**Hand-over after the customer visit: folding six-rotor spraying drone**

The customer makes light farm machinery and sells from a catalogue to spray contractors. They want a folding six-rotor agricultural drone with a 10 kg payload, delivered as a flying airframe with drives. Contractors add their own tank, pump and battery. Expect 500 a year.

What the contractors need:

- Full thrust at least twice the loaded weight, and 10 minutes' hover with a full load.
- No more than 11.5 kg without battery and payload.
- Folded by one person without tools, to fit a van bay 1.0 m square and 0.75 m high.
- At full thrust, a rotor may rise no more than 10 mm against the body, or the autopilot hunts.
- Level landings at twice the loaded weight, on stubble or gravel.
- At least 300 mm of clear height for the tank or cargo underneath.

The battery is given: 12 cells, 44.4 V, 22 Ah, 5 kg, 190 x 150 mm and 120 mm high. It is changed many times a day with gloves on, with the tank in place. It must not be possible to connect it the wrong way round.

The drone works in spray mist, dust and light rain, and is wiped down afterwards. A contractor should be able to change one damaged arm in the yard. Lights should show its heading at dusk.

The customer aims to build it for 1,400 euros, without battery and spraying gear.

They are a machining and moulding works. Two real limits: they have no composite lay-up and hold no carbon sheet or tube, and final assembly is done by two people with hand tools.

The designer's answer:

## Loads from the field

I budget 9.7 kg for the aircraft. With 5 kg of battery and 10 kg of payload it takes off at 24.7 kg, or 242 N, so each rotor hovers at about 40 N. The drives are sized for 98 N each.

| Case | Load |
|---|---|
| Full thrust | 98 N a rotor, 588 N in all |
| Landing at twice the weight | 2 x 242 / 4 = 121 N a leg, but 121 x (1 + 31 / 250) = 136 N on the front ones, as the battery lies forward |
| Battery at 2 g | 100 N on its tray |

## Large propellers in a small van

Ideal hover power falls as the propeller grows. A 28 inch propeller would need the rotors about 770 mm from the centre to keep 60 mm between tips, which means longer arms to fold. I take 24 inch (610 mm) at a radius of 670 mm. Neighbouring rotors are then also 670 mm apart, with the same 60 mm gap.

The blades fold as well. Each turns on an 8 mm pivot held at both ends, by the hub and a top plate. At 6,000 rpm a 40 g blade with its centre near 145 mm pulls 0.04 x 0.145 x 628² = 2.3 kN.

| Drive | Needed | Given |
|---|---|---|
| Torque in hover | about 1.1 N m (estimate) | 1.6 N m rated |
| Current at the motor's peak torque | 3.3 / 0.053 = 62 A | controller 60 A steady, 80 A for seconds |
| Speed | 6,000 rpm | 180 x 44.4 = 7,990 rpm unloaded |

The motor drives the propeller directly. Two 698 bearings carry the 8 mm shaft.

## An arm that opens by hand

| Choice | Taken | Rejected |
|---|---|---|
| Direction | Level, through 120° | Downward: the outer arm drops as soon as it is unlocked |
| Lock | Threaded sleeve round the joint | Side hook: 98 N x 280 mm over 40 mm puts 690 N on one hook |

The hinge is a 5 mm coiled spring pin beside the bore, so the leads pass through the middle. Its friction keeps a folded arm folded. An M42 x 1.5 sleeve draws the two sockets together, and a greased O-ring stops it creeping. At full thrust the sleeve's thinnest loaded ring, 45 mm over 42 mm, sees 27.4 N m / 2,160 mm³ = 13 MPa.

Each arm is held by two split clamps between two plates 40 mm apart. The body is narrow at the side arms, so their clamps are only 38 mm apart and the inner one takes 98 x 548 / 38 = 1.4 kN.

## Legs, tank and battery

Legs on the centre plate would have to pass through the shells. Instead, four braces join neighbouring arms and carry the legs outside the canopy. The legs are 18 x 1.2 mm tube. With the foot 148 mm off the leg's top, the front ones see 136 x 148 / 250 mm³ = 81 MPa, even without help from the cross tubes.

Two cross tubes tie the legs and carry the tank. A battery on top of the body would mean lifting 5 kg over the propellers, so it rides on a tray above the cross tubes. The tray slides 200 mm forward, which brings its rear edge 50 mm clear of the nose. Two spring pins ride up ramps and latch when it is pushed home. Their upright loops, 30 mm inside, take a gloved finger. With the battery laid across the tray at its rear edge, they stand 35 mm ahead of it.

## Current inside, spray outside

Each controller sits in its pod under the motor, and a soft pad takes its heat to a finned floor. Power and signal leads run inside the arm. They lie coiled in the inner tube with 55 mm to spare, and the open fold takes 32 mm. Each arm's power leads and its thin signal lead plug into the distribution board.

The battery plugs are a socket on plus and a shrouded pin on minus, so the pack can't be reversed. The two heavy leads are twisted, and the compass sits in the tail, far from them.

Rubber collars, a foam seal under the canopy, pod gaskets and varnished boards guard against spray. Holes in the motor base let rain out.

## What the main pieces are made of

| Pieces | Material | Process and what it asks |
|---|---|---|
| Plates, braces, tray | Phenolic laminate | Routed flat; inside corners suit the cutter |
| Arm tubes | Carbon, roll-wrapped | Bought cut and cross-drilled; lacquered, to keep the carbon off the aluminium |
| Canopy, lower shell | ASA | Vacuum formed; draft and even wall |
| Pod shells | Aluminium A380 | Die cast; 2 mm walls, 3° draft |
| Clamps, arm bands | Aluminium 6061-T6 | Milled profiles, drilled |
| Fold sockets, bells | Aluminium 6061-T6 | Turned; sockets then milled, bells drilled |
| Lock sleeves | Aluminium 6061-T6 | Turned from a fluted extrusion |
| Shafts | Stainless steel 303 | Turned |
| Legs | Aluminium 6061-T6 | Bent round 54 mm as T4, then aged to T6 |
| Blades, tees | PA6-GF30 | Injection moulded |
| Slide shoes | Aluminium 6061-T6 | Laser cut; front pair bent |

The cost aim decides two of these. At 500 a year, a forming tool for a 282 x 452 mm canopy costs far less than an injection mould. Phenolic laminate is cheap and suits the works' router; carbon has to be bought in. The price is stiffness: arm tubes of laminate would let a rotor rise 98 x 543³ / (3 x 7,000 x 13,700) = about 55 mm at full thrust. So the arm tubes, 30 x 27 mm, are carbon.

Arm tubes, stators, magnet rings, bearings, drawer slides, spring pins, connectors and avionics are bought.

## Assembly and repair

1. Build motors, controllers and folding arms on the bench. The phase plug mates as the pod shuts.
2. Screw posts, lower clamps and distribution board to the lower plate.
3. Lay in the arms, plug them in and close the upper plate.
4. Add the lower shell, bands, braces, landing frames, cross tubes and tray.
5. Fit avionics, then propellers, and the canopy last.

Steps 2 to 5 are screwed, snapped or stuck, so two people manage with hand tools. A trial build must show whether they reach 500 a year.

To change an arm, take off the canopy, the lower shell and the upper plate with its avionics, unbolt the arm's band, undo its limit screw from below and pull its plugs. All 24 clamp screws come out for this, a slow job that stays open: the customer must say whether it will do, or the upper plate must be divided by arm.

## Against the brief

| Target | Verdict |
|---|---|
| Thrust twice the weight | Met by calculation: the drives' rating gives 588 / 242 = 2.4 at 310 A. The controllers stop at 6 x 50 = 300 A, which still leaves about 588 x (300 / 310)^(2/3) = 575 N, or 2.4 times the weight. To be confirmed by measurement before release |
| 10 min hover | To be tested; 80% of 22 Ah at an estimated 70 A gives 15 min |
| 11.5 kg | To be weighed; budget 9.7 kg |
| Van bay | Met: about 900 x 830 mm folded, 660 mm high |
| Folding without tools | Met: sleeves and blades move by hand |
| Rotor rise of 10 mm | **Missed** until the whole rise is measured: the tubes alone take 98 x 543³ / (3 x 70,000 x 13,700) = about 5.5 mm, and nothing yet shows that folds, clamps and plates keep to the other 4.5 mm |
| Flight, with or without the 10 kg payload | **Not released**, because of the braces and the unmeasured rotor rise |
| Landing at twice the weight | **Missed**: legs hold, braces do not; feet to be tried on stubble and gravel |
| 300 mm under the frame | Met: about 350 mm |
| Battery | Fits, and slides out above the tank: tray 198 x 196 mm, at least 146 mm of height. A gloved finger is about 25 mm thick: a 13 mm pull ring would not admit it, and the latches' 30 mm loops leave it 5 mm. The tray's pull hole, 25 x 26 mm, leaves it none and must be widened. To be tested with gloves |
| No reversed battery | Met by the unlike plugs, once the packs carry their mates |
| Arm changed in the yard | Open: hand tools will do, but it is slow, as the upper plate comes off. The customer must say whether that is acceptable |
| Spray, dust, rain | To be tested |
| Lights | Fitted on every pod and at the nose, but the model sets no colours to tell front from rear. These must be chosen; visibility to be tested |
| 1,400 euros | Not costed, which must be done before release; formed shells and phenolic plates serve it, carbon arms and braces count against it |

The model still has the phenolic braces.

Weak spots:

- **Arms.** At full thrust the tube sees 53 N m / 912 mm³ = 58 MPa, which would leave phenolic laminate little for fatigue. Even without payload each rotor hovers at 14.7 x 9.81 / 6 = 24 N, and on laminate would rise 55 x 24 / 98 = 13 mm. Carbon is about ten times as stiff, but the folds, the clamps and the phenolic plates that hold them give way too. The 4.5 mm left let a side arm's clamps shift only 4.5 x 38 / 548 = 0.3 mm against each other, so the plates' bending there must be worked out, and the plates stiffened if it is more. The whole rise has to be measured with all of them included, before any flight.
- **Braces.** A front leg's vertical load alone bends a pair of strips by 4.2 N m. Over 38 mm³ at the leg holes that is 111 MPa, about what phenolic laminate bears, and the foot's offset twists them further. They need carbon too before any flight, in a thickness still to be worked out with that twist, which can reach 136 x 0.148 = 20 N m.
- **Fold faces.** Tightening by hand at 3 N m gives only about 0.36 kN of preload. The faces part slightly in flight and the sleeve carries the bending, so wear must be tested.
- **Supply.** The drives have no main fuse and there is no stop button. The controllers limit current, the radio disarms, and pulling the plugs isolates the aircraft. None of these stops a short ahead of the controllers by itself: a fuse in the packs has to be settled with the customer.

design.py (build123d, millimetres) builds the pieces and their assembly, and ends with product, the parts list, where each made piece names the folder of its shop programs. Its other words: bodies: what moves as one, the first standing still; joins: how the copies of a body hold; joints: a tree, each at 0 in the pose drawn; stops: copies that meet at the end of a range; couples: gears, screws, belts and cables; cables: drawn only; order: each copy with the way it comes from, and how far; show: about six seconds of the product at work; carries: the load of its use; yearly: how many are made in a year; spec: the ratings, loads, sizes and flows of such a product; drives: what moves each axis; tools: tool points with their payload; balances: it walks, flies, swims or balances. Part 1 of 3:

FILE: design.py
"""Folding six-rotor airframe of the 10 kg class: z up, x along the side arms, the nose toward -y."""
import functools
import math

from build123d import *


# ---- Layout
ARM_Z = 570  # arm axes above the floor
ROTOR_R = 670
ARMS = [60 * k for k in range(6)]
SPINS = [-1, 1, -1, 1, -1, 1]  # 1: anticlockwise from above
PROP_ANGLES = [92, 158, 23, 92, 154, 24]
TUBE_D, TUBE_BORE = 30, 27
M3_CLEAR, M4_CLEAR, M3_CORE, M4_CORE = 3.4, 4.5, 2.5, 3.3
BOND = 0.1  # play of a bonded tube in its socket

# ---- Canopy
FACET = 37  # the slanted facets' normal, from x
CANOPY_WALL, CANOPY_DRAFT, RIM_Z, SKIRT_Z = 1.9, 3, 533, 596
# half width; distance of the nose and of its facets, of the tail and of its facets; corner radius
RIM = (141, 226, 185, 226, 185, 26)
# the same, level by level, after the height
CROWN = [(602, 136, 222, 181, 222, 179, 24), (608, 131, 221, 180, 220, 172, 26), (614, 125.5, 218, 177, 215, 163, 29), (619, 121, 212, 172, 208, 155, 31),
         (623, 117.5, 203, 166, 200, 148, 33), (628, 113, 188, 157, 189, 139, 34), (634, 106, 168, 144, 174, 129, 34), (641, 96, 144, 127, 153, 116, 32),
         (648, 84, 117, 107, 129, 101, 30), (654, 68, 89, 84, 103, 84, 26), (658, 48, 58, 56, 78, 63, 20), (660, 27, 33, 32, 54, 42, 13)]
NOTCH_D, FLARE_W, FLARE_H = 40, 104, 11  # where an arm passes the skirt, and how the rim rises toward it
WINDOW_W, WINDOW_H = 52, 16
HATCH_AT, HATCH_TILT = (122, 0, 618), 48
HATCH_L, HATCH_W, HATCH_H, HATCH_WALL, HATCH_LIP = 84, 28, 12, 2, 1.5
PORT_D, PORT_Y = 14, 20  # service ports under the hatch
PLUG_WALL, PLUG_BEAD, PLUG_BACK = 1, 0.3, 30  # the hatch's plugs in them; a bead's back leans so far from the axis
TAB_W, TAB_L, TAB_T, TAB_RISE = 14, 14, 1.6, 6  # to peel the hatch off from its rear end
COLLAR_D, COLLAR_LIP, COLLAR_L, COLLAR_INSIDE, COLLAR_GRIP = 58, 2, 32, 10, 0.8
COLLAR_MOUTH, COLLAR_PRESS = (1.5, 3.4), 0.3  # the groove flares outward to catch the drafted skirt, which seats on the inner flange

# ---- Centre frame
PLATE_T = 2.5
PLATE = (129, 213, 173, 213, 173, 16)  # as RIM
CLAMP_H, CLAMP_W, CLAMP_T, CLAMP_GAP, CLAMP_Y = 20, 44, 10, 0.4, 18.5
ROOT_R = 84  # the inner clamp of every arm, with the limit screw
OUTER_CLAMP_R = [122, 166, 166, 122, 166, 166]
LOWER_Z, UPPER_Z = ARM_Z - CLAMP_H - PLATE_T, ARM_Z + CLAMP_H  # undersides of the plates
OPENING_D = 124
POST_D, TAP_DEPTH = 6, 8
BRACKET_AT = [(x, y) for x in (-116, 116) for y in (-70, 70)]
POSTS = BRACKET_AT + [(x, y) for x in (-40, 40) for y in (-198, 198)]
BRACKET_T, BRACKET_W, BRACKET_R, BRACKET_TAIL, BRACKET_DROP, CANOPY_SCREW_DROP = 1.5, 14, 1.5, 7, 22, 14
SPACER_H, CLINCH_HOLE = 10, 4.2  # hole for an M3 clinch nut
BELLY_WALL, BELLY_DRAFT, BELLY_EDGE, BELLY_GAP = 1.8, 40, 5, 2.6  # the lower shell's rim lies so far inside the skirt, and carries the seal
BELLY_WINDOW, BELLY_WINDOW_Y, BELLY_CORNER = (36, 36), -8, 6  # the leads' plugs pass through it
SEAL_T, SEAL_LAND, SEAL_PRESS, SEAL_RELIEF = 3, 5, 0.8, 42  # foam between the lower plate and the skirt
BELLY_SCREWS = [(x, y) for x in (-100, 100) for y in (-50, 50)] + [(0, -160), (0, 160)]
LEAD_D, LEAD_CORE, LEAD_X, BATTERY_TWIST = 10, 7, 8, 390  # battery leads, 4 AWG, twisted by so many degrees
BATTERY_PLUG_D, LEAD_SLOT = 16, (34, 18)  # the plugs pass through the lower plate, so that the board comes out with its leads
BULLET_D, BULLET_SHROUD = 10, 12.4  # a socket on plus and a shrouded pin on minus, so that the battery can't be reversed
LAMP_LEAD_D, BUSH_WALL = 2, 4  # a lead's hole is so much wider, for its strain relief
XT60_PITCH, XT60_HOLE, POWER_HOLE = 7.2, 2.7, 3.3  # plated holes for XT60 pins, and for 12 AWG leads and the phase socket
PAYLOAD_AT, PAYLOAD_D, PAYLOAD_PITCH, PAYLOAD_CORE = (0, -19), 8, 4, 1.6
PDB_FLATS, PDB_T, PDB_SOCKET_R, PDB_SCREW_R = 90, 2.6, 37, 44
PDB_SCREWS = [(PDB_SCREW_R * math.cos(math.radians(a)), PDB_SCREW_R * math.sin(math.radians(a))) for a in (90, 210, 330)]
PDB_Z = LOWER_Z + PLATE_T + SPACER_H
PDB_SIGNAL, PDB_LINK, PDB_MODULE = (35, 13.5), (0, 22), (0, -30)  # sockets for each arm's throttle, the flight controller and the power module
DECK_L, DECK_W, DECK_SCREWS = 134, 84, [(x, y) for x in (-60, 60) for y in (-35, 35)]
DECK_Z, DECK_SLOT_Y, DECK_SLOT = UPPER_Z + PLATE_T + SPACER_H, 32, (40, 10)
CONTROLLER, POWER_MODULE, RECEIVER, GNSS = (66, 44, 18), (48, 34, 12), (40, 24, 10), (60, 16)
POWER_MODULE_Y, RECEIVER_Y, GNSS_Y = -115, -170, 180  # the compass lies in the tail, farthest from the heavy leads
LAMP_W, LAMP_L, LAMP_WALL, LAMP_LENS, LAMP_SCREW = 50, 26, 2, 14, (16, 18)
LAMP_Y, LAMP_H, LAMP_LEAD = -225, LOWER_Z - RIM_Z, (0, -205)

# ---- Arms and folding joints; x from the joint's face
FOLD_R, TUBE_START = 390, 76
INNER_TUBE_L, OUTER_TUBE_L, LIMIT_HOLE = 300, 200, 3.2
SOCKET_D, OUTER_D, FOLD_D, FOLD_BORE = 33, 35.5, 40, 18
INNER_L, INNER_SEAT, INNER_SCREW, INNER_LAND = 61, 14, 48, 20
THREAD_D, THREAD_PITCH, THREAD_FROM, THREAD_TO = 42, 1.5, 4, 16  # M42 x 1.5
OUTER_L, OUTER_SEAT, OUTER_PIN, FLANGE_L, LAND_D, LAND_TO = 63, 26, 43, 18, 37.5, 32
GROOVE_D, GROOVE_W, RING_CORD, RING_SQUEEZE = 39, 2.6, 2, 0.1  # behind the thread, for a greased 39 x 2 O-ring that keeps the sleeve from creeping
PIN_D, PIN_L, PIN_Y, PIN_GRIP = 5, 20, 14, 0.04  # a coiled spring pin, tight in fork and tongue alike: 2.3 N m of friction keep a folded arm folded
KNUCKLE_R, TONGUE, KNUCKLE_PLAY, FORK_DEPTH, FORK_LEAD = 6, 10, 0.1, 6.5, 0.8  # hinge under the sleeve
RECESS, RECESS_Y, RECESS_R = 11, 5, 3  # room for the fork on each side of the tongue
CROSS_PIN_D, CROSS_PIN_L, CROSS_PIN_SEAT, FOLD = 4, 35, 3.97, 120
STUD_D, STUD_HOLE = 5, 5.1  # through the inner socket and its tube
SLEEVE_D, SLEEVE_FROM, SLEEVE_TO, SLEEVE_PLAY = 46, -21, 24, 0.2
MOUTH_L, MOUTH_LEAD, MOUTH_ANGLE = 6, 0.4, 20  # the sleeve's plain mouth, and its lead-in over the O-ring
FLUTES, FLUTE_D, FLUTE_DEPTH = 18, 10, 0.5
STOP_D, STOP_L, STOP_SEAT, STOP_PRESS = 41, 4, 34, 0.08
SLEEVE_TRAVEL = OUTER_L - STOP_L - SLEEVE_TO
POWER_D, SIGNAL_D, POWER_UP, SIGNAL_DOWN, GRIP_L, GRIP_SQUEEZE = 3.6, 2.2, 4.6, 5, 4, 1.03  # the leads in an arm
ROOT_GRIP = TUBE_START + 60  # up to it the leads are free, and bow aside when the arm's plug is pulled
SLACK_FROM, SLACK_PITCH, SLACK_TURNS, SLACK_R = 154, 56, 3, 8.5  # beyond it they lie coiled: 55 to spare, and the open fold takes 32

# ---- Braces between the arms, which carry the legs
BAND_R, BAND_D, BAND_EAR, BAND_W, BAND_T, BAND_HEEL = 234, 35, 23.5, 56, 8, 2
BAND_EAR_H, BRACE_GAP, BRACE_T = 4.5, 9, 3  # the ears' outer faces from the arm's axis; room between a brace's two strips, and their thickness
BRACE_U, BRACE_W, BRACE_STRAIGHT, BRACE_END_R, BRACE_BOSS_R = 208, 14, 82, 4.8, 10
BRACE_SPACER_V, LEG_V = -80, 58
BRACE_EAR_U = BAND_R * math.cos(math.radians(30)) + BAND_EAR * math.sin(math.radians(30))
BRACE_EAR_V = BAND_R * math.sin(math.radians(30)) - BAND_EAR * math.cos(math.radians(30))
SPIGOT_D, SPIGOT_TAP, LEG_SOCKET_D, LEG_SOCKET_L, LEG_SOCKET_HEAD, LEG_BOLT = 10, 9.5, 23, 68, 6, 54
BRACE_TOP = ARM_Z - BAND_EAR_H
BRACE_BOTTOM = BRACE_TOP - BRACE_GAP - 2 * BRACE_T

# ---- Landing gear
LEG_D, LEG_WALL, LEG_BEND_R, LEG_SEAT = 18, 1.2, 54, 18.2
LEG_BORE = LEG_D - 2 * LEG_WALL
LEG_X = BRACE_U * math.cos(math.radians(30)) - LEG_V * math.sin(math.radians(30))
LEG_Y = BRACE_U * math.sin(math.radians(30)) + LEG_V * math.cos(math.radians(30))
KNEE_Z, SKID_X, FOOT_Y, SKID_Y = 420, 264, 315, 160
FOAM_D, FOAM_BORE, FOAM_TOP, FOAM_END = 40, 17.5, 100, 212
SKID_Z = FOAM_D / 2
COUPLER_D, COUPLER_L, COUPLER_BOLT = 22, 32, 9
CROSS_Z, CROSS_L = 363, 308
TIE_Z, TIE_TURN, TIE_REACH, TIE_TAIL = 450, 55, (LEG_D + PAYLOAD_D) / 2, 12  # where the payload's lead is stowed
TEE_D, TEE_L, TEE_REACH, TEE_GAP, TEE_EAR, TEE_EAR_H, TEE_BOLT, TEE_BOSS = 23, 24, 34, 0.3, 14.5, 4, 22, 7.5
LEG_PATH = [Vector(LEG_X, LEG_Y, BRACE_BOTTOM - LEG_SOCKET_HEAD), Vector(LEG_X, LEG_Y, KNEE_Z), Vector(SKID_X, FOOT_Y, SKID_Z), Vector(SKID_X, SKID_Y, SKID_Z)]
LEG_WAY = (LEG_PATH[2] - LEG_PATH[1]).normalized()
CROSS_AT = LEG_PATH[1] + LEG_WAY * ((CROSS_Z - KNEE_Z) / LEG_WAY.Z)
TEE_LEAN = math.degrees(math.asin(LEG_WAY.X))

# ---- Battery tray
SHOE_T, SHOE_BAR, SHOE_W, SHOE_BOLT = 2, (52, 14), 16, 19.5  # brackets between slides and cross tubes
SHOE_SCREWS = {"front": (-232, -196), "rear": (117, 128)}
SLIDE_X, SLIDE_W, SLIDE_H, SLIDE_L, SLIDE_FRONT, SLIDE_FLOOR = 84, 27, 9, 400, -266, 2
RUNNER_L, RUNNER_W, TRAY_TRAVEL = 372, 17, 200
SLIDE_Z = CROSS_Z + LEG_D / 2 + SHOE_T
TRAY_Z, TRAY_W, TRAY_FRONT, TRAY_BACK = SLIDE_Z + SLIDE_H + 0.5, 198, -272, -76
TRAY_T, TRAY_SCREW_Y, M3_SUNK = 3, (-248, -136), 6.8  # countersunk for ISO 10642, so that the battery lies flat
SLOT_W, SLOT_PITCH, SLOTS, SLOT_ROWS = 4.5, 8.6, 19, [(-108, 32), (-170, 44), (-228, 32)]
STRAP_SLOT_W, STRAP_SLOTS = 3.5, [(x, -202, 24) for x in (-58, -20, 20, 58)] + [(x, -255, 34) for x in (-58, 58)]
PULL_Y, PULL_W, PULL_L, PULL_RIM = -265, 25, 26, 4
LATCH_X, LATCH_Y, LATCH_EAR, LATCH_D, LATCH_LIFT, LATCH_THREAD, KEEPER_D = 104, -262, 8, 4, 4, 11, 5
KEEPER_W, RAMP_Y, RAMP_R, RAMP_L, RAMP_ANGLE = 12, -270, 6, 7, 30  # a ramp before each keeper lifts its pin as the tray is pushed home

# ---- Motor pod; x and z from the rotor's axis at the arm's height
POD_R, POD_WALL, POD_DRAFT, POD_DECK, POD_SHOULDER, POD_DEPTH = 36, 2, 3, 10, 6, 15
NOSE_X, NOSE_W, THROAT_X, THROAT_W = 47.5, 46, -60, 36
NECK_D, NECK_X, NECK_GAP, BEAD_D, BEAD_W = 34.5, -96, 0.3, 37, 3
CLOCK_X, CLOCK_Z, CLOCK_HOLE = -66, 18.5, 3.1  # a screw through the neck's crown into the tube sets the rotor upright and keeps the pod on
RIB_Y, RIB_T, RIB_FROM = 8, 2, -62  # along the neck to the motor
SADDLE = (10, 20)  # roofs the leads' way between neck and deck
PILOT_D, PILOT_BORE, PILOT_H = 18.8, 15, 1.5  # on the deck, for the motor's base
GASKET_GAP, GASKET_T, GASKET_STOP = 0.6, 0.8, 5.6  # the shells meet only on the tube and at a stop round each nose screw
TUBE_END = FOLD_R + OUTER_SEAT + OUTER_TUBE_L - ROTOR_R
BOSS_D, NECK_BOSS_DEPTH, NOSE_TAP, ESC_TAP = 7.5, 10, 10, 4
NECK_SCREWS = [(x, y) for x in (-86, -74) for y in (-19.5, 19.5)]
NOSE_SCREWS = [(39, y) for y in (-17.5, 17.5)]
FINS, FIN_FROM, FIN_PITCH, FIN_T, FIN_H, FIN_L = 12, -39, 6, 2, 2.5, 26  # under the pod and its throat
NOZZLE_BOSSES, NOZZLE_Z, NOZZLE_TAP = [(0, -14), (0, 14)], -20, 4.5  # between the fins, for a spray nozzle's bracket
LENS_W, LENS_H, LENS_FLUTES, LENS_PITCH, LENS_FLUTE_R, LENS_FLUTE_DEPTH = 27, 10.5, 4, 2.2, 1.5, 0.25
ESC_Z, ESC_T, ESC_D, ESC_TONGUE, ESC_TONGUE_W = -9, 1.6, 63, 43, 22
ESC_TAIL, ESC_TAIL_W = -50, (33, 45)  # reaches into the throat, with the capacitors
ESC_SCREWS = [(24, 0), (-16, 22), (-16, -22)]
PAD, PAD_T, PAD_GAP = (24, 42), 2.5, 2.2  # a soft heat pad, which the lower transistors sink into
ESC_POWER_X, ESC_POWER_Y, ESC_SIGNAL_X = -38, 3.6, -28  # where the arm's leads are soldered in
PHASE_R, PHASE_PITCH, PHASE_PLUG, PHASE_WAY = 25, 6, (20, 8), (24, 12)  # the motor's plug mates with the board as the pod shuts
PHASE_SHROUD, PHASE_NOSE, PHASE_CUP = 3, 7, 8  # its mouth above the board, how deep it mates, and the height of its solder cups

# ---- Motor: 62 x 15 stator, 24 slots, 28 poles
MOTOR_D, BELL_D, BELL_TOP, BELL_RIM, BELL_WEB, BELL_BOSS, BELL_EDGE = 71, 73, 43, 37, 3, 25, 2
STATOR_D, STATOR_BORE, STATOR_Z, STATOR_H, COIL = 62, 26, 19, 15, 3
RING_BORE, RING_Z, MAGNET_BORE = 67.5, 17, 63
BASE_FLOOR, BASE_RIM, BASE_BOSS, BASE_TOP, BASE_PCD = 12.5, 16, 37, 36, 29
SHAFT_D, BEARING_D, BEARING_W, BEARING_Z = 8, 19, 6, (14.5, 30)  # sealed bearings 698
BEARING_BOND, WAVE_GAP, WAVE_T, WAVE_PRESS = 0.03, 1, 0.25, 0.1  # a wave washer under the upper outer ring preloads the pair while the retaining compound sets
SHAFT_HEAD, SHAFT_TOP, SHAFT_TAP, PRESS = 11, 45, 9, 0.03
SHAFT_FOOT = BEARING_Z[0] + 0.3  # short of the bearing, so that the retainer clamps the inner rings
RETAINER_T = 1.5  # thick, since it bridges the bearing's bore under the shaft screw's head
VENTS, VENT_D, VENT_R, BASE_TAP, DRAIN_W, DRAIN_H = 8, 10, 24, 6.5, 4, 1.2
BASE_WINDOW_D, BASE_WINDOW_R = 12, 26

# ---- Propeller, 24 x 8 inch
PIVOT_R, PIVOT_D, HUB_W, HUB_END, HUB_T, HUB_POST_Y, HUB_POST_D, HUB_PLATE_HOLE = 21, 8, 26, 10, 3, 9, 6, 8
ROOT_D, ROOT_T, ROOT_PLAY = 22, 11, 0.25  # the eye is solid round its bushes: 46 MPa beside them at 6000 rpm
ROOT_CORE, ROOT_CORE_X, ROOT_CORE_DEPTH = (8, 2), 8, 3.5  # cored only outboard of the pivot, where it carries least
BUSH_D, BUSH_L, BUSH_PRESS, FLANGE_D, FLANGE_T, FRICTION_CORD = 10, 5.5, 0.08, 15, 1, 1.5  # two flanged bushes in each root, and an O-ring round the upper flange
PIVOT_END_D, PIVOT_END_H, PIVOT_EYE, PIVOT_LEAD, PIVOT_PLAY, PIVOT_TAP = 6, 2.3, 6.05, 0.4, 0.04, 13  # the pivots end in the hub plate, which takes half the blade's 2.3 kN
PIVOT_EDGE = 0.2  # the shoulder's edge is only broken: the hub plate bears on it
HUB_H, HUB_BORE, HUB_POST_HOLE = HUB_T + ROOT_T + ROOT_PLAY + 2 * FLANGE_T, SHAFT_HEAD + 0.05, 3.2
BLADE_Z, BLADE_FOLD, BLADE_SWING = BELL_TOP + HUB_T + FLANGE_T + ROOT_T / 2, 85, 120  # stowed; against the hub's posts
# from the pivot: span, chord, leading edge, pitch angle, thickness, rise
BLADE = [(5.5, 17, 8, 0, 6.2, 0), (14, 18.5, 8.5, 4, 6.2, 0), (25, 23, 9, 11, 5.6, 0.6), (40, 37, 11, 16, 4.6, 2.2), (60, 50, 14, 18, 4.4, 3.2), (84, 50, 15, 17, 4.2, 3.2),
         (120, 46, 15, 14, 3.8, 2.9), (165, 40, 14, 11, 3.3, 2.6), (210, 33, 12, 9, 2.8, 2.4), (250, 26, 9, 8, 2.3, 2.2), (274, 22, 7, 7, 2, 2), (284, 15, 3, 7, 1.6, 2)]
TRAILING_EDGE, CAMBER = 0.9, 0.025

UP, DOWN = (Align.CENTER, Align.CENTER, Align.MIN), (Align.CENTER, Align.CENTER, Align.MAX)


def sin(angle):
    return math.sin(math.radians(angle))


def cos(angle):
    return math.cos(math.radians(angle))


def tan(angle):
    return math.tan(math.radians(angle))


def polar(r, angle, side=0):
    return (r * cos(angle) - side * sin(angle), r * sin(angle) + side * cos(angle))


def half_section(points, plane=Plane.XZ):
    """The outline that a turned piece is revolved from."""
    with BuildSketch(plane) as outline:
        with BuildLine():
            Polyline(*points, close=True)
        make_face()
    return outline.sketch


def turned(points):
    with BuildPart() as part:
        revolve(half_section(points), Axis.Z)
    return part.part


def octagon(half_w, nose, front, tail, rear, radius, z=0):
    """The body's plan: flat nose, tail and sides, and four slanted facets."""
    half = [((front - nose * sin(FACET)) / cos(FACET), -nose), (half_w, (half_w * cos(FACET) - front) / sin(FACET)),
            (half_w, (rear - half_w * cos(FACET)) / sin(FACET)), ((rear - tail * sin(FACET)) / cos(FACET), tail)]
    with BuildSketch(Plane.XY.offset(z)) as plan:
        Polygon(*half, *[(-x, y) for x, y in half[::-1]], align=None)
        fillet(plan.vertices(), radius)
    return plan.sketch


# ======== Canopy and lower shell

def skirt_row(z):
    return (z, *(size - (z - RIM_Z) * tan(CANOPY_DRAFT) for size in RIM))


def canopy_body(wall=0, bottom=RIM_Z):
    """The canopy as a solid; with a wall, the room inside it."""
    rows, inside = [skirt_row(bottom), skirt_row(SKIRT_Z), *CROWN], []
    for k, row in enumerate(rows):
        a, b = (rows[0], rows[1]) if k < 2 else (rows[k - 1], rows[min(k + 1, len(rows) - 1)])
        leans = [math.atan2(a[i] - b[i], b[0] - a[0]) for i in range(1, 6)]
        drop = wall * math.sin(leans[0]) * (k > 1)
        inside.append((*(size - (wall - drop * math.sin(lean)) / math.cos(lean) for size, lean in zip(row[1:6], leans)), row[6] - wall, row[0] - drop))
    with BuildPart() as body:
        loft([octagon(*row) for row in inside[:2]])
        loft([octagon(*row) for row in inside[1:]])
    return body.part


def wall_plane(k):
    """The skirt's outer face where arm k passes it: z out of the canopy, y up."""
    facing = [0, FACET, 180 - FACET, 180, 180 + FACET, -FACET][k]
    row = skirt_row(ARM_Z)
    r = row[3] / cos(ARMS[1] - FACET) if k % 3 else row[1]
    return Plane((*polar(r, ARMS[k]), ARM_Z), (*polar(1, facing + 90), 0), (*polar(cos(CANOPY_DRAFT), facing), sin(CANOPY_DRAFT)))


def canopy_screw_plane(x, y):
    z, way = UPPER_Z + PLATE_T - CANOPY_SCREW_DROP, math.copysign(1, x)
    return Plane((way * skirt_row(z)[1], y, z), (0, way, 0), (way * cos(CANOPY_DRAFT), 0, sin(CANOPY_DRAFT)))


HATCH_PLANE = Plane(HATCH_AT, (0, 1, 0), (sin(HATCH_TILT), 0, cos(HATCH_TILT)))


FLARE = [(FLARE_W / 2, RIM_Z - ARM_Z - 1), (NOTCH_D / 2, RIM_Z - ARM_Z + FLARE_H)]


def make_canopy():
    with BuildPart() as canopy:
        add(canopy_body())
        add(canopy_body(CANOPY_WALL, RIM_Z - 2), mode=Mode.SUBTRACT)
        with BuildSketch(*[wall_plane(k) for k in range(6)]):
            with Locations((0, -NOTCH_D / 2)):
                SlotCenterToCenter(NOTCH_D, NOTCH_D, rotation=90)
            Polygon(*FLARE, *[(-u, v) for u, v in FLARE[::-1]], align=None)
        extrude(amount=6, both=True, mode=Mode.SUBTRACT)
        with BuildSketch(Plane.XZ.offset(RIM[1])):
            with Locations((0, RIM_Z)):
                Rectangle(WINDOW_W, 2 * WINDOW_H)
        extrude(amount=6, both=True, mode=Mode.SUBTRACT)
        with BuildSketch(HATCH_PLANE):
            with Locations((-PORT_Y, 0), (PORT_Y, 0)):
                Circle(PORT_D / 2)
        with BuildSketch(*[canopy_screw_plane(x, y) for x, y in BRACKET_AT]):
            Circle(M3_CLEAR / 2)
        extrude(amount=5, both=True, mode=Mode.SUBTRACT)
    return canopy.part


def hatch_body(wall=0):
    with BuildPart() as body:
        with BuildSketch():
            RectangleRounded(HATCH_L - 2 * wall, HATCH_W - 2 * wall, 8 - wall)
        extrude(amount=HATCH_LIP, taper=1)
        extrude(body.faces().sort_by(Axis.Z)[-1], HATCH_H - HATCH_LIP - wall, taper=12)
        fillet(body.edges().group_by(Axis.Z)[-1], 3 - wall)
    return body.part


def hatch_plug():
    r, under = PORT_D / 2, -CANOPY_WALL
    bore, crest = r - PLUG_WALL, under - PLUG_BEAD / tan(PLUG_BACK)
    with BuildPart() as plug:
        revolve(half_section([(bore - 0.2, HATCH_H - 1), (r + 0.2, HATCH_H - 1), (r + 0.05, 0), (r + 0.05, under), (r + PLUG_BEAD, crest), (r - 0.2, under - 3), (bore, under - 3)]), Axis.Z)
    return plug.part


def hatch_tab(thick):
    """Rises from the hatch's rear end; a negative thickness gives the room under it."""
    root, tip = (HATCH_L / 2 - 1, 0), (HATCH_L / 2 + TAB_L, TAB_RISE)
    with BuildPart() as tab:
        with BuildSketch(Plane.XZ):
            Polygon(root, tip, (tip[0], tip[1] + thick), (root[0], thick), align=None)
        extrude(amount=TAB_W / 2, both=True)
    return tab.part


def make_hatch():
    with BuildPart() as hatch:
        add(hatch_body())
        add(hatch_body(HATCH_WALL), mode=Mode.SUBTRACT)
        add(hatch_tab(TAB_T))
        with Locations((-PORT_Y, 0), (PORT_Y, 0)):
            add(hatch_plug())
    return hatch.part


def collar_lean(k):
    """Angle between arm k and the normal of the skirt that it passes."""
    return Vector(*polar(1, ARMS[k])).get_angle(wall_plane(k).z_dir)


def arm_collar(lean):
    """A grommet in the skirt's notch, with room for the arm to flex; the tube runs along z, and the flanges lean away from x."""
    r, neck, wall, face = COLLAR_D / 2, NOTCH_D / 2 - 1.2, CANOPY_WALL + 0.1, COLLAR_MOUTH[1] + COLLAR_LIP / 2
    flanges = [(0, -wall - COLLAR_LIP), (r - 2, -wall - COLLAR_LIP), (r - 1, COLLAR_PRESS - CANOPY_WALL), (neck, -wall), (neck, COLLAR_MOUTH[0]), (r, COLLAR_MOUTH[1]), (r - 1, face), (0, face)]
    with BuildPart() as collar:
        add(turned(flanges), rotation=(0, -lean, 0))
        with Locations((0, 0, -COLLAR_INSIDE)):
            Cylinder(TUBE_D / 2 + 1.5, COLLAR_L, align=UP)
        Hole((TUBE_D - COLLAR_GRIP) / 2)
    return collar.part


def make_side_collar():
    return arm_collar(collar_lean(0))


def make_corner_collar():
    return arm_collar(collar_lean(1))


def skirt_inside(z, gap=0):
    """The plan so far inside the skirt's wall at that height."""
    return [size - CANOPY_WALL - gap for size in skirt_row(z)[1:]]


BELLY = skirt_inside(LOWER_Z + PLATE_T, BELLY_GAP)


def belly_body(wall=0, past=0):
    """The lower shell as a solid, about the lower plate's underside; with a wall, the room inside it."""
    plan = [size - wall / cos(BELLY_DRAFT) + past * tan(BELLY_DRAFT) for size in BELLY]
    with BuildPart() as body:
        extrude(octagon(*plan, PLATE_T + past), -(PLATE_T + SPACER_H + BELLY_WALL - wall + past), taper=BELLY_DRAFT)
        fillet(body.edges().group_by(Axis.Z)[0], BELLY_EDGE - wall)
    return body.part


def belly_openings():
    """A window for the leads, and a notch for the lamp's housing."""
    with BuildSketch() as openings:
        with Locations((0, BELLY_WINDOW_Y)):
            RectangleRounded(*BELLY_WINDOW, BELLY_CORNER)
        with Locations((0, LAMP_Y + LAMP_L + 1)):
            RectangleRounded(WINDOW_W, LAMP_L + 6, BELLY_CORNER / 1.5, align=(Align.CENTER, Align.MAX))
    return openings.sketch


def make_lower_shell():
    with BuildPart() as shell:
        add(belly_body())
        add(belly_body(BELLY_WALL, 1), mode=Mode.SUBTRACT)
        extrude(belly_openings(), 2 * SPACER_H, both=True, mode=Mode.SUBTRACT)
        with Locations(*BELLY_SCREWS):
            Hole(M3_CLEAR / 2)
    return shell.part


def make_canopy_seal():
    """Closed-cell foam, stuck on the lower plate and the lower shell's rim; it presses on the skirt and on the collars, and shuts the bay from below."""
    z = LOWER_Z + PLATE_T + SEAL_T / 2
    with BuildPart() as seal:
        with BuildSketch():
            add(octagon(*skirt_inside(z, -SEAL_PRESS)))
            add(octagon(*(size - SEAL_LAND for size in PLATE)), mode=Mode.SUBTRACT)
            Rectangle(2 * OUTER_CLAMP_R[0] + CLAMP_T + 1, CLAMP_W + 1, mode=Mode.SUBTRACT)
            with Locations((0, LAMP_Y + LAMP_SCREW[1])):
                Rectangle(2 * LAMP_SCREW[0] + 7, 7, mode=Mode.SUBTRACT)
            for wall in map(wall_plane, range(6)):
                at = wall.from_local_coords((0, z - ARM_Z, 0))
                with Locations(Location((at.X, at.Y), math.degrees(math.atan2(wall.z_dir.Y, wall.z_dir.X)))):
                    Rectangle(2 * (CANOPY_WALL + COLLAR_LIP - SEAL_PRESS), SEAL_RELIEF, mode=Mode.SUBTRACT)
        extrude(amount=SEAL_T)
    return seal.part


def lamp_body():
    with BuildPart() as body:
        with BuildSketch():
            with Locations((0, LAMP_L / 2)):
                RectangleRounded(LAMP_W, LAMP_L, 3)
        extrude(amount=-LAMP_H, taper=1)
    return body.part


def make_lamp_housing():
    """Hangs under the lower plate's nose, open to the top; its front is y = 0."""
    with BuildPart() as housing:
        add(lamp_body())
        with BuildSketch():
            with Locations((0, LAMP_L / 2)):
                RectangleRounded(LAMP_W - 2 * LAMP_WALL, LAMP_L - 2 * LAMP_WALL, 1.5)
            Rectangle(LAMP_LENS + 0.6, 3 * LAMP_WALL)
        extrude(amount=LAMP_WALL - LAMP_H, taper=1, mode=Mode.SUBTRACT)
        with Locations(*[(way * LAMP_SCREW[0], LAMP_SCREW[1]) for way in (-1, 1)]):
            Cone(3.05, 2.8, LAMP_H - 1, align=DOWN)
            Cone(1.1, 1.25, LAMP_H - LAMP_WALL, align=DOWN, mode=Mode.SUBTRACT)
    return housing.part


# ======== Centre frame

CLAMPS = [(r, ARMS[k]) for k in range(6) for r in (ROOT_R, OUTER_CLAMP_R[k])]
CLAMP_SCREWS = [polar(r, angle, side) for r, angle in CLAMPS for side in (-CLAMP_Y, CLAMP_Y)]
LIMIT_SCREWS, CLAMP_MIDDLES = [polar(ROOT_R, angle) for angle in ARMS], [polar(r, angle) for r, angle in CLAMPS]
THIN_LEADS = [(PAYLOAD_AT, PAYLOAD_D), (LAMP_LEAD, LAMP_LEAD_D)]
LAMP_SCREWS = [(way * LAMP_SCREW[0], LAMP_Y + LAMP_SCREW[1]) for way in (-1, 1)]


def make_lower_plate():
    with BuildPart() as plate:
        extrude(octagon(*PLATE), PLATE_T)
        with Locations(*CLAMP_SCREWS, *LIMIT_SCREWS, *POSTS, *PDB_SCREWS, *BELLY_SCREWS, *LAMP_SCREWS):
            Hole(M3_CLEAR / 2)
        for at, d in THIN_LEADS:
            with Locations(at):
                Hole((d + BUSH_WALL) / 2)
        with BuildSketch():
            SlotOverall(*LEAD_SLOT)
        extrude(amount=PLATE_T, mode=Mode.SUBTRACT)
    return plate.part


def make_upper_plate():
    with BuildPart() as plate:
        extrude(octagon(*PLATE), PLATE_T)
        Hole(OPENING_D / 2)
        with Locations(*CLAMP_SCREWS, *CLAMP_MIDDLES, *POSTS, *DECK_SCREWS):
            Hole(M3_CLEAR / 2)
    return plate.part


def make_avionics_plate():
    with BuildPart() as plate:
        with BuildSketch():
            RectangleRounded(DECK_L, DECK_W, 7)
            with Locations((0, -DECK_SLOT_Y), (0, DECK_SLOT_Y)):
                SlotOverall(*DECK_SLOT, mode=Mode.SUBTRACT)
            with Locations(*DECK_SCREWS):
                Circle(M3_CLEAR / 2, mode=Mode.SUBTRACT)
        extrude(amount=PLATE_T)
    return plate.part


def clamp_outline():
    """Half a root clamp, above the tube's axis."""
    with BuildSketch() as outline:
        with Locations((0, (CLAMP_H + CLAMP_GAP) / 2)):
            RectangleRounded(CLAMP_W, CLAMP_H - CLAMP_GAP, 1)
        Circle(TUBE_D / 2, mode=Mode.SUBTRACT)
    return outline.sketch


def make_upper_clamp():
    with BuildPart() as clamp:
        extrude(clamp_outline(), CLAMP_T)
        with Locations(Plane.XZ), Locations((-CLAMP_Y, CLAMP_T / 2), (CLAMP_Y, CLAMP_T / 2)):
            Hole(M3_CLEAR / 2)
        with Locations(Plane.XZ), Locations((0, CLAMP_T / 2)):  # holds it to the upper plate
            Hole(3 / 2)
    return clamp.part


def make_lower_clamp():
    with BuildPart() as clamp:
        extrude(clamp_outline(), CLAMP_T)
        with Locations(Plane.XZ), Locations(*[(x, CLAMP_T / 2) for x in (-CLAMP_Y, 0, CLAMP_Y)]):
            Hole(3 / 2)
    return clamp.part


def tapped_post(d, length):
    with BuildPart() as post:
        Cylinder(d / 2, length, align=UP)
        chamfer(post.edges().filter_by(GeomType.CIRCLE), 0.3)
        with Locations(Pos(0, 0, 0), Pos(0, 0, length)):
            Hole(3 / 2, TAP_DEPTH)
            Hole(M3_CORE / 2, TAP_DEPTH + 2)
    return post.part


def make_post():
    return tapped_post(POST_D, 2 * CLAMP_H)


def bracket_corner():
    """From the post to where the bracket's outer face meets its top, and on down to the canopy screw."""
    top = UPPER_Z + PLATE_T + BRACKET_T
    reach = skirt_row(top)[1] - CANOPY_WALL / cos(CANOPY_DRAFT) - BRACKET_AT[-1][0]
    return reach, (BRACKET_T + CANOPY_SCREW_DROP) / cos(CANOPY_DRAFT) + CANOPY_WALL * tan(CANOPY_DRAFT)


def make_canopy_bracket():
    reach, screw = bracket_corner()
    down, inward = Vector(sin(CANOPY_DRAFT), -cos(CANOPY_DRAFT)), Vector(-cos(CANOPY_DRAFT), -sin(CANOPY_DRAFT))
    corner = Vector(reach, BRACKET_T)
    inner, tip = Vector(reach - BRACKET_T * tan(45 - CANOPY_DRAFT / 2), 0), corner + down * BRACKET_DROP
    with BuildPart() as bracket:
        with BuildSketch(Plane.XZ) as side:
            Polygon((-BRACKET_TAIL, 0), inner, tip + inward * BRACKET_T, tip, corner, (-BRACKET_TAIL, BRACKET_T), align=None)
            fillet(side.vertices().sort_by_distance(inner)[0], BRACKET_R)
            fillet(side.vertices().sort_by_distance(corner)[0], BRACKET_R + BRACKET_T)
        extrude(amount=BRACKET_W / 2, both=True)
        Hole(M3_CLEAR / 2)
        seat = corner + down * screw
        with Locations(Plane((seat.X, 0, seat.Y), z_dir=(-inward.X, 0, -inward.Y))):
            Hole(CLINCH_HOLE / 2, 2 * BRACKET_T)
    return bracket.part


def make_distribution_board():
    with BuildPart() as board:
        with BuildSketch():
            RegularPolygon(PDB_FLATS / 2, 6, major_radius=False, rotation=30)
            with Locations(*PDB_SCREWS):
                Circle(3.2 / 2, mode=Mode.SUBTRACT)
            with Locations((-LEAD_X, 0), (LEAD_X, 0)):
                Circle(LEAD_CORE / 2, mode=Mode.SUBTRACT)
            with Locations(PAYLOAD_AT), GridLocations(PAYLOAD_PITCH, 0, 2, 1):
                Circle(PAYLOAD_CORE / 2, mode=Mode.SUBTRACT)
            with Locations(*[polar(PDB_SOCKET_R, angle, side * XT60_PITCH / 2) for angle in ARMS for side in (-1, 1)]):
                Circle(XT60_HOLE / 2, mode=Mode.SUBTRACT)
        extrude(amount=PDB_T)
    return board.part


# ======== Arms: the turned pieces stand along z, which points outward; the hinge lies toward y and its pin along x

def tube(d, bore, length, holes=()):
    """Along z from 0; holes are (z, direction, through both walls, diameter)."""
    with BuildPart() as piece:
        Cylinder(d / 2, length, align=UP)
        Hole(bore / 2)
        for z, way, through, hole_d in holes:
            with Locations(Plane((0, 0, z), z_dir=way)):
                Cylinder(hole_d / 2, 2 * d, align=Align.CENTER if through else UP, mode=Mode.SUBTRACT)
    return piece.part


INNER_TUBE_HOLES = [(ROOT_R - TUBE_START, (1, 0, 0), False, LIMIT_HOLE), (FOLD_R - INNER_SCREW - TUBE_START, (0, 1, 0), True, STUD_HOLE)]
OUTER_TUBE_HOLES = [(OUTER_PIN - OUTER_SEAT, (0, 1, 0), True, CROSS_PIN_D), (OUTER_TUBE_L + CLOCK_X - TUBE_END, (-1, 0, 0), False, CLOCK_HOLE)]


def make_inner_tube():
    return tube(TUBE_D, TUBE_BORE, INNER_TUBE_L, INNER_TUBE_HOLES)


def make_outer_tube():
    return tube(TUBE_D, TUBE_BORE, OUTER_TUBE_L, OUTER_TUBE_HOLES)


def knuckle_scrap(way):
    """Is taken off beyond the joint's face, and leaves a half-round ridge along the hinge pin."""
    with BuildPart() as scrap:
        with BuildSketch(Plane.YZ):
            with Locations((0, way * KNUCKLE_R)):
                Rectangle(2 * FOLD_D, 2 * KNUCKLE_R)
            with Locations((PIN_Y, 0)):
                Circle(KNUCKLE_R, mode=Mode.SUBTRACT)
        extrude(amount=FOLD_D, both=True)
    return scrap.part


SEAT_R, SOCKET_R, OUTER_R = (TUBE_D + BOND) / 2, SOCKET_D / 2, OUTER_D / 2
INNER_OUTSIDE = [(SOCKET_R - 0.4, -INNER_L), (SOCKET_R, -INNER_L + 0.4), (SOCKET_R, SOCKET_R - THREAD_D / 2 - INNER_LAND), (THREAD_D / 2, -INNER_LAND), (THREAD_D / 2, -THREAD_FROM - 1),
                 (FOLD_D / 2, -THREAD_FROM), (FOLD_D / 2, KNUCKLE_R + 0.5)]
INNER_INSIDE = [(SEAT_R + 0.4, -INNER_L), (SEAT_R, -INNER_L + 0.4), (SEAT_R, -INNER_SEAT), (TUBE_BORE / 2, -INNER_SEAT), (FOLD_BORE / 2, -INNER_SEAT + 3.5), (FOLD_BORE / 2, KNUCKLE_R + 0.5)]
OUTER_OUTSIDE = [(STOP_SEAT / 2 - 0.4, OUTER_L), (STOP_SEAT / 2, OUTER_L - 0.4), (STOP_SEAT / 2, OUTER_L - STOP_L), (OUTER_R, OUTER_L - STOP_L), (OUTER_R, LAND_TO + 1), (LAND_D / 2, LAND_TO),
                 (LAND_D / 2, FLANGE_L), (FOLD_D / 2, FLANGE_L), (FOLD_D / 2, -KNUCKLE_R - 0.5)]
OUTER_INSIDE = [(SEAT_R + 0.4, OUTER_L), (SEAT_R, OUTER_L - 0.4), (SEAT_R, OUTER_SEAT), (TUBE_BORE / 2, OUTER_SEAT), (TUBE_BORE / 2, RECESS + 6), (FOLD_BORE / 2, RECESS + 2.5),
                (FOLD_BORE / 2, -KNUCKLE_R - 0.5)]
GROOVE_AT, FORK = -THREAD_TO - GROOVE_W / 2, TONGUE + KNUCKLE_PLAY
STOP_TILT = FOLD - 90  # the fork's floor slopes, so that the folded tongue lies along it
STOP_HEIGHT = PIN_Y * sin(STOP_TILT) + PIN_Y - FOLD_D / 2


def make_inner_socket():
    with BuildPart() as socket:
        revolve(half_section(INNER_OUTSIDE + INNER_INSIDE[::-1]), Axis.Z)
        with BuildSketch(Plane.XY.offset(GROOVE_AT)):
            Circle(THREAD_D)
            Circle(GROOVE_D / 2, mode=Mode.SUBTRACT)
        extrude(amount=GROOVE_W / 2, both=True, mode=Mode.SUBTRACT)
        add(knuckle_scrap(1), mode=Mode.SUBTRACT)
        with Locations((0, RECESS_Y, -FORK_DEPTH), Rot(-STOP_TILT, 0, 0) * Pos(0, PIN_Y * cos(STOP_TILT), STOP_HEIGHT)):
            Box(FORK, FOLD_D, FOLD_D, align=(Align.CENTER, Align.MIN, Align.MIN), mode=Mode.SUBTRACT)
        with BuildSketch(Plane.XZ), Locations((0, KNUCKLE_R)):
            Trapezoid(FORK + 4 * FORK_LEAD, 2 * FORK_LEAD, 45, rotation=180)
        extrude(amount=-FOLD_D, mode=Mode.SUBTRACT)
        with Locations(Plane.YZ), Locations((PIN_Y, 0)):
            Hole(PIN_D / 2)
        with Locations(Plane.XZ), Locations((0, -INNER_SCREW)):
            Hole(STUD_HOLE / 2)
    return socket.part


def make_outer_socket():
    with BuildPart() as socket:
        revolve(half_section(OUTER_OUTSIDE + OUTER_INSIDE[::-1]), Axis.Z)
        add(knuckle_scrap(-1), mode=Mode.SUBTRACT)
        with BuildSketch(Plane.XY.offset(RECESS)):
            with Locations(*[(way * (TONGUE + FOLD_D) / 2, RECESS_Y + FOLD_D / 2) for way in (-1, 1)]):
                RectangleRounded(FOLD_D, FOLD_D, RECESS_R)
        extrude(amount=-FOLD_D, mode=Mode.SUBTRACT)
        with Locations(Plane.YZ), Locations((PIN_Y, 0)):
            Hole(PIN_D / 2)
        with Locations(Plane.XZ), Locations((0, OUTER_PIN)):
            Hole(CROSS_PIN_SEAT / 2)
    return socket.part


SLEEVE_OUTSIDE = [(SLEEVE_D / 2 - 0.4, SLEEVE_FROM), (SLEEVE_D / 2, SLEEVE_FROM + 0.4), (SLEEVE_D / 2, SLEEVE_TO - 2.5), (SLEEVE_D / 2 - 2.5, SLEEVE_TO)]
SLEEVE_BORE, LIP_BORE, MOUTH_R = FOLD_D + 2 * SLEEVE_PLAY, LAND_D + SLEEVE_PLAY, GROOVE_D / 2 + RING_CORD * (1 - RING_SQUEEZE)
SLEEVE_THREAD = (SLEEVE_FROM + MOUTH_L, -THREAD_FROM + 3)
SLEEVE_MOUTH = [(MOUTH_R + MOUTH_LEAD, SLEEVE_FROM), (MOUTH_R, SLEEVE_FROM + MOUTH_LEAD / tan(MOUTH_ANGLE)), (MOUTH_R, SLEEVE_THREAD[0])]
SLEEVE_INSIDE = [(SLEEVE_BORE / 2, FLANGE_L), (LIP_BORE / 2, FLANGE_L), (LIP_BORE / 2, SLEEVE_TO - 0.5), (LIP_BORE / 2 + 0.5, SLEEVE_TO)]
FLUTE_R = (SLEEVE_D + FLUTE_D) / 2 - FLUTE_DEPTH


def make_lock_sleeve():
    thread = [(THREAD_D / 2, SLEEVE_THREAD[0] + MOUTH_R - THREAD_D / 2), (THREAD_D / 2, SLEEVE_THREAD[1]), (SLEEVE_BORE / 2, SLEEVE_THREAD[1])]
    with BuildPart() as sleeve:
        revolve(half_section(SLEEVE_OUTSIDE + (SLEEVE_MOUTH + thread + SLEEVE_INSIDE)[::-1]), Axis.Z)
        with PolarLocations(FLUTE_R, FLUTES):
            Hole(FLUTE_D / 2)
    return sleeve.part


GRIP_D = round(TUBE_BORE * GRIP_SQUEEZE, 1)
GRIP_HOLES = [((-POWER_UP, side * XT60_PITCH / 2), POWER_D - 0.1) for side in (-1, 1)] + [((SIGNAL_DOWN, 0), SIGNAL_D - 0.1)]


def make_cable_grip():
    """Plugs a tube and takes the pull off the leads' joints; a knife cut from each hole to the rim lets the leads in"""
    with BuildPart() as grip:
        Cylinder(GRIP_D / 2, GRIP_L, align=UP)
        for at, d in GRIP_HOLES:
            with Locations(at):
                Hole(d / 2)
    return grip.part


def make_socket_stud():
    return tapped_post(STUD_D, SOCKET_D)


def make_stop_ring():
    with BuildPart() as ring:
        Cylinder(STOP_D / 2, STOP_L, align=UP)
        chamfer(ring.edges().filter_by(GeomType.CIRCLE).sort_by(Axis.Z)[-1], 0.6)
        Hole((STOP_SEAT - STOP_PRESS) / 2)
        chamfer(ring.edges().filter_by(GeomType.CIRCLE).group_by(Axis.Z)[0].sort_by(SortBy.RADIUS)[0], 0.4)
    return ring.part


# ======== Braces

def make_arm_band():
    """Half of the band round an arm, above the tube's axis; the ears meet at their heels, so that the bolts draw the band tight."""
    with BuildPart() as band:
        with BuildSketch() as outline:
            Circle(BAND_D / 2)
            Rectangle(BAND_W, 2 * BAND_EAR_H)
            under = [(BAND_W, -BAND_W), (BAND_W, 0), (BAND_W / 2 - BAND_HEEL, 0), (TUBE_D / 2 - 1, CLAMP_GAP)]
            Polygon(*under, *[(-x, y) for x, y in under[::-1]], align=None, mode=Mode.SUBTRACT)
            Circle(TUBE_D / 2, mode=Mode.SUBTRACT)
            fillet(outline.vertices().filter_by(lambda v: abs(v.X) < BAND_D / 2 and abs(v.Y - BAND_EAR_H) < 0.01), 1.6)
        extrude(amount=BAND_T)
        with Locations(Plane.XZ), Locations((-BAND_EAR, BAND_T / 2), (BAND_EAR, BAND_T / 2)):
            Hole(M3_CLEAR / 2)
    return band.part


def brace_strip(leg_hole):
    ear = BRACE_EAR_U - BRACE_U
    end = [(BRACE_W / 2, BRACE_STRAIGHT - 4), (ear + BRACE_END_R, BRACE_EAR_V - 8), (ear + BRACE_END_R, BRACE_EAR_V + 2.5), (ear - 2, BRACE_EAR_V + 6), (-BRACE_W / 2, BRACE_STRAIGHT + 2)]
    with BuildPart() as strip:
        with BuildSketch() as outline:
            Polygon(*end, *[(x, -y) for x, y in end[::-1]], align=None)
            with Locations((0, LEG_V)):
                SlotCenterToCenter(0.2 * BRACE_BOSS_R, 2 * BRACE_BOSS_R, rotation=90)
            fillet(outline.vertices().filter_by(lambda v: abs(v.Y - LEG_V) > BRACE_BOSS_R / 2), 4)
            with Locations((ear, -BRACE_EAR_V), (ear, BRACE_EAR_V), (0, BRACE_SPACER_V)):
                Circle(M3_CLEAR / 2, mode=Mode.SUBTRACT)
            with Locations((0, LEG_V)):
                Circle(leg_hole / 2, mode=Mode.SUBTRACT)
        extrude(amount=BRACE_T / 2, both=True)
    return strip.part


def make_upper_brace():
    return brace_strip(M4_CLEAR)


def make_lower_brace():
    return brace_strip(SPIGOT_D + 0.2)


def make_brace_spacer():
    return tube(POST_D, M3_CLEAR, BRACE_GAP)


# ======== Landing gear

SPIGOT_H = BRACE_T + BRACE_GAP


def make_leg_socket():
    r, bore = LEG_SOCKET_D / 2, LEG_SEAT / 2
    with BuildPart() as socket:
        revolve(half_section([(0, SPIGOT_H), (SPIGOT_D / 2 - 0.4, SPIGOT_H), (SPIGOT_D / 2, SPIGOT_H - 0.4), (SPIGOT_D / 2, 0), (r - 0.5, 0), (r, -0.5), (r, 1 - LEG_SOCKET_L), (r - 1, -LEG_SOCKET_L),
                              (bore + 0.4, -LEG_SOCKET_L), (bore, 0.4 - LEG_SOCKET_L), (bore, -LEG_SOCKET_HEAD), (0, -LEG_SOCKET_HEAD)]), Axis.Z)
        with Locations((0, 0, SPIGOT_H)):
            Hole(4 / 2, SPIGOT_TAP)
            Hole(M4_CORE / 2, SPIGOT_TAP + 3)
        with Locations(Plane.XZ), Locations((0, -LEG_BOLT)):
            Hole(M3_CLEAR / 2)
    return socket.part


def bent_tube(points, d, bore):
    with BuildPart() as bent:
        with BuildLine() as path:
            FilletPolyline(*points, radius=LEG_BEND_R)
        with BuildSketch(Plane(points[0], z_dir=points[1] - points[0])):
            Circle(d / 2)
            Circle(bore / 2, mode=Mode.SUBTRACT)
        sweep(path=path.wire())
    return bent.part


def handed(shape):
    with BuildPart() as other:
        add(shape)
        mirror(about=Plane.YZ, mode=Mode.REPLACE)
    return other.part


def make_right_leg():
    """The rear right leg, and turned about z the front left one."""
    with BuildPart() as leg:
        add(bent_tube(LEG_PATH, LEG_D, LEG_BORE))
        with Locations(Plane((LEG_X, LEG_Y, BRACE_BOTTOM - LEG_BOLT), z_dir=(0, 1, 0)), Plane((SKID_X, SKID_Y + COUPLER_BOLT, SKID_Z), z_dir=(1, 0, 0))):
            Hole(M3_CLEAR / 2, LEG_D)
    return leg.part


def make_left_leg():
    return handed(make_right_leg())


def make_right_foam():
    top = LEG_PATH[2] + LEG_WAY * ((FOAM_TOP - SKID_Z) / LEG_WAY.Z)
    return bent_tube([top, LEG_PATH[2], Vector(SKID_X, FOAM_END, SKID_Z)], FOAM_D, FOAM_BORE)


def make_left_foam():
    return handed(make_right_foam())


SKID_HOLES = [(z, (1, 0, 0), True, M3_CLEAR) for z in (COUPLER_BOLT, 2 * SKID_Y - COUPLER_BOLT)]


def make_skid():
    return tube(LEG_D, LEG_BORE, 2 * SKID_Y, SKID_HOLES)


def make_skid_coupler():
    with BuildPart() as coupler:
        Cylinder(COUPLER_D / 2, COUPLER_L)
        Hole(LEG_SEAT / 2)
        chamfer(coupler.edges().filter_by(GeomType.CIRCLE), 0.4)
        with Locations(Plane.YZ), Locations((0, -COUPLER_BOLT), (0, COUPLER_BOLT)):
            Hole(M3_CLEAR / 2)
    return coupler.part


TEE_NORMAL = Vector(1, 0, 0).cross(LEG_WAY).normalized()  # of the plane that holds the rear right leg and its cross tube
SHOE_BOLTS = [way * SLIDE_X + side for way in (-1, 1) for side in (-SHOE_BOLT, SHOE_BOLT)]
CROSS_HOLES = [(CROSS_L / 2 + way * (CROSS_AT.X - TEE_BOLT), (TEE_NORMAL.Y, TEE_NORMAL.Z, 0), True, M3_CLEAR) for way in (-1, 1)] + [(CROSS_L / 2 + x, (0, 1, 0), True, M3_CLEAR) for x in SHOE_BOLTS]


def make_cross_tube():
    return tube(LEG_D, LEG_BORE, CROSS_L, CROSS_HOLES)


TEE_SCREWS = [polar(TEE_EAR, -TEE_LEAN), (-TEE_BOLT, 0)]

def tee_body():
    """Half a tee above its parting: the cross tube leaves along -x, the leg runs down toward +y."""
    r, lean = TEE_D / 2, TEE_D / 2 * tan(2)
    with BuildPart() as barrel:
        revolve(half_section([(0, -TEE_L / 2 - lean), (r, -TEE_L / 2), (r, TEE_L / 2), (0, TEE_L / 2 + lean)], Plane.XY), Axis.Y)
    with BuildPart() as body:
        add(barrel.part, rotation=(0, 0, -TEE_LEAN))
        revolve(half_section([(-3, 0), (-3, r - 0.3), (-TEE_REACH, r - 0.3), (-TEE_REACH - lean, 0)], Plane.XY), Axis.X)
        with BuildSketch(Plane.XY.rotated((0, 0, -TEE_LEAN))):
            with Locations((TEE_EAR - 2, 0)):
                SlotCenterToCenter(4, TEE_BOSS + 1)
        extrude(amount=TEE_EAR_H, taper=2)
        with Locations(TEE_SCREWS[1]):
            Cone(TEE_BOSS / 2 + 0.5, TEE_BOSS / 2, r + 0.5, align=UP)
        split(bisect_by=Plane.XY.offset(TEE_GAP))
    return body.part


def tee_seats():
    with BuildPart() as seats:
        with Locations(Rot(0, 0, -TEE_LEAN) * Rot(90, 0, 0)):
            Cylinder(LEG_D / 2, 1.5 * TEE_L)
        with Locations(Rot(0, -90, 0)):
            Cylinder(LEG_D / 2 - 0.01, TEE_REACH + 5, align=UP)
    return seats.part


def make_right_tee():
    with BuildPart() as tee:
        add(tee_body())
        add(tee_seats(), mode=Mode.SUBTRACT)
        with Locations(*TEE_SCREWS):
            Hole(M3_CLEAR / 2)
    return tee.part


def make_left_tee():
    return handed(make_right_tee())


# ======== Battery tray

def shoe_outline(y, screws, reach, ramp=0):
    """A shoe lies on the cross tube at y, and its tongue runs forward under the slide; a keeper has so much of its ramp laid flat before it."""
    with BuildSketch() as outline:
        with Locations((0, y)):
            Rectangle(*SHOE_BAR)
            Rectangle(SHOE_W, y - reach, align=(Align.CENTER, Align.MAX))
        if ramp:
            with Locations((0, reach)):
                Rectangle(LATCH_X - SLIDE_X + KEEPER_W / 2, 2 * (LATCH_Y - reach), align=Align.MIN)
            with Locations((LATCH_X - SLIDE_X, reach)):
                Rectangle(KEEPER_W, reach - RAMP_Y + ramp, align=(Align.CENTER, Align.MAX))
        fillet(outline.vertices().filter_by(lambda v: v.Y > RAMP_Y), 1.5 if ramp else 2.5)
        with Locations((-SHOE_BOLT, y), (SHOE_BOLT, y), *[(0, at) for at in screws]):
            Circle(M3_CLEAR / 2, mode=Mode.SUBTRACT)
        if ramp:
            with Locations((LATCH_X - SLIDE_X, LATCH_Y)):
                Circle(KEEPER_D / 2, mode=Mode.SUBTRACT)
    return outline.sketch


FRONT_SHOE = (-CROSS_AT.Y, SHOE_SCREWS["front"], SLIDE_FRONT - 2)


def make_front_shoe():
    """The right one, about its own middle plane."""
    with BuildPart() as shoe:
        extrude(shoe_outline(*FRONT_SHOE, RAMP_L), SHOE_T / 2, both=True)
        split(bisect_by=Plane.XZ.offset(-RAMP_Y), keep=Keep.BOTTOM)
        revolve(shoe.faces().sort_by(Axis.Y)[0], Axis((0, RAMP_Y, -SHOE_T / 2 - RAMP_R), (1, 0, 0)), RAMP_ANGLE)
        extrude(shoe.faces().sort_by(Axis.Y)[0], RAMP_L)
    return shoe.part


def make_left_front_shoe():
    return handed(make_front_shoe())


def make_rear_shoe():
    with BuildPart() as shoe:
        extrude(shoe_outline(CROSS_AT.Y, SHOE_SCREWS["rear"], SHOE_SCREWS["rear"][0] - 6), SHOE_T / 2, both=True)
    return shoe.part


TRAY_SCREWS = [(way * SLIDE_X, y) for way in (-1, 1) for y in TRAY_SCREW_Y]
SLIDE_SCREWS = [(way * SLIDE_X, y) for way in (-1, 1) for ys in SHOE_SCREWS.values() for y in ys]
LATCHES = [(way * LATCH_X, LATCH_Y) for way in (-1, 1)]


def make_tray():
    with BuildPart() as tray:
        with BuildSketch() as outline:
            with Locations((0, (TRAY_FRONT + TRAY_BACK) / 2)):
                Rectangle(TRAY_W, TRAY_BACK - TRAY_FRONT)
            with Locations((0, TRAY_FRONT)):
                Rectangle(2 * (LATCH_X + LATCH_EAR), 2 * (LATCH_Y - TRAY_FRONT), align=(Align.CENTER, Align.MIN))
            with Locations((0, PULL_Y)):
                Rectangle(PULL_W + 2 * PULL_RIM, PULL_L + 2 * PULL_RIM + 6)
            fillet(outline.vertices().group_by(Axis.Y)[0], 9)
            fillet(outline.vertices().filter_by(lambda v: v.Y > TRAY_FRONT - 0.1), 3.2)
            with Locations((0, PULL_Y - 3)):
                RectangleRounded(PULL_W, PULL_L, 6, mode=Mode.SUBTRACT)
            for y, length in SLOT_ROWS:
                with Locations((0, y)), GridLocations(SLOT_PITCH, 0, SLOTS, 1):
                    SlotOverall(length, SLOT_W, rotation=90, mode=Mode.SUBTRACT)
            for x, y, length in STRAP_SLOTS:
                with Locations((x, y)):
                    SlotOverall(length, STRAP_SLOT_W, mode=Mode.SUBTRACT)
            with Locations(*LATCHES):
                Circle(6.2 / 2, mode=Mode.SUBTRACT)
        extrude(amount=TRAY_T)
        with Locations(*[(x, y, TRAY_T) for x, y in TRAY_SCREWS]):
            CounterSinkHole(M3_CLEAR / 2, M3_SUNK / 2, counter_sink_angle=90)
    return tray.part


# ======== Motor pod: two die-cast shells that part at the tube's axis

def pod_plan(inset=0):
    with BuildSketch() as plan:
        Circle(POD_R - inset)
        RectangleRounded(NOSE_X - inset, NOSE_W - 2 * inset, 7 - inset, align=(Align.MIN, Align.CENTER))
        Polygon((THROAT_X + inset, THROAT_W / 2 - inset), (THROAT_X + inset, inset - THROAT_W / 2), (-18, inset - 26), (-18, 26 - inset), align=None)
        fillet(plan.vertices().filter_by(lambda v: abs(math.hypot(v.X, v.Y) - POD_R + inset) < 0.01 and abs(v.Y) > 1), 6 + inset)
        fillet(plan.vertices().group_by(Axis.X)[0], 7 - inset)
    return plan.sketch


def pod_neck(way, end):
    """The half round that grips the tube, on the upper (1) or lower (-1) side, with its bead and screw bosses."""
    r, lean = NECK_D / 2, NECK_D / 2 * tan(POD_DRAFT)
    bead = [(NECK_X + 0.1, BEAD_D / 2), (NECK_X + BEAD_W - 0.5, BEAD_D / 2), (NECK_X + BEAD_W, r)]
    with BuildPart() as neck:
        revolve(half_section([(NECK_X - lean, 0), *bead, (end - lean, r), (end, 0)], Plane.XY), Axis.X)
        split(bisect_by=Plane.XY, keep=Keep.TOP if way > 0 else Keep.BOTTOM)
        with BuildSketch():
            with Locations(*[(x, 0) for x, y in NECK_SCREWS if y > 0]):
                SlotCenterToCenter(2 * NECK_SCREWS[1][1], BOSS_D + 1, rotation=90)
        extrude(amount=POD_SHOULDER if way > 0 else -NECK_BOSS_DEPTH, taper=POD_DRAFT)
    return neck.part


def pod_bore():
    """The tube's seat, its stop, the way on for the leads, and the gap that lets the neck squeeze."""
    with BuildPart() as bore:
        revolve(half_section([(NECK_X - 2, 0), (NECK_X - 2, TUBE_D / 2), (TUBE_END, TUBE_D / 2), (TUBE_END + 0.1, 12.6), (-48, 12.6), (-39, 7.3), (-31, 7.3), (-30, 0)], Plane.XY), Axis.X)
        with Locations((THROAT_X - 4, 0)):
            Box(-NECK_X, 2 * NECK_D, 2 * NECK_GAP, align=(Align.MAX, Align.CENTER, Align.CENTER))
    return bore.part


def pod_tub(height, edge, inset=0):
    """Rises (or hangs) from the parting, with its far edge rounded."""
    with BuildPart() as tub:
        extrude(pod_plan(inset), height, taper=POD_DRAFT)
        fillet(tub.edges().group_by(Axis.Z)[-1 if height > 0 else 0], edge)
    return tub.part


def nose_bosses(z, swell):
    """The two screw bosses, which fill the nose's corners."""
    r = BOSS_D / 2 + swell
    with BuildSketch(Plane.XY.offset(z)) as bosses:
        with Locations(*[(x + BOSS_D, y + math.copysign(BOSS_D, y)) for x, y in NOSE_SCREWS]):
            RectangleRounded(2 * (r + BOSS_D), 2 * (r + BOSS_D), r)
    return bosses.sketch
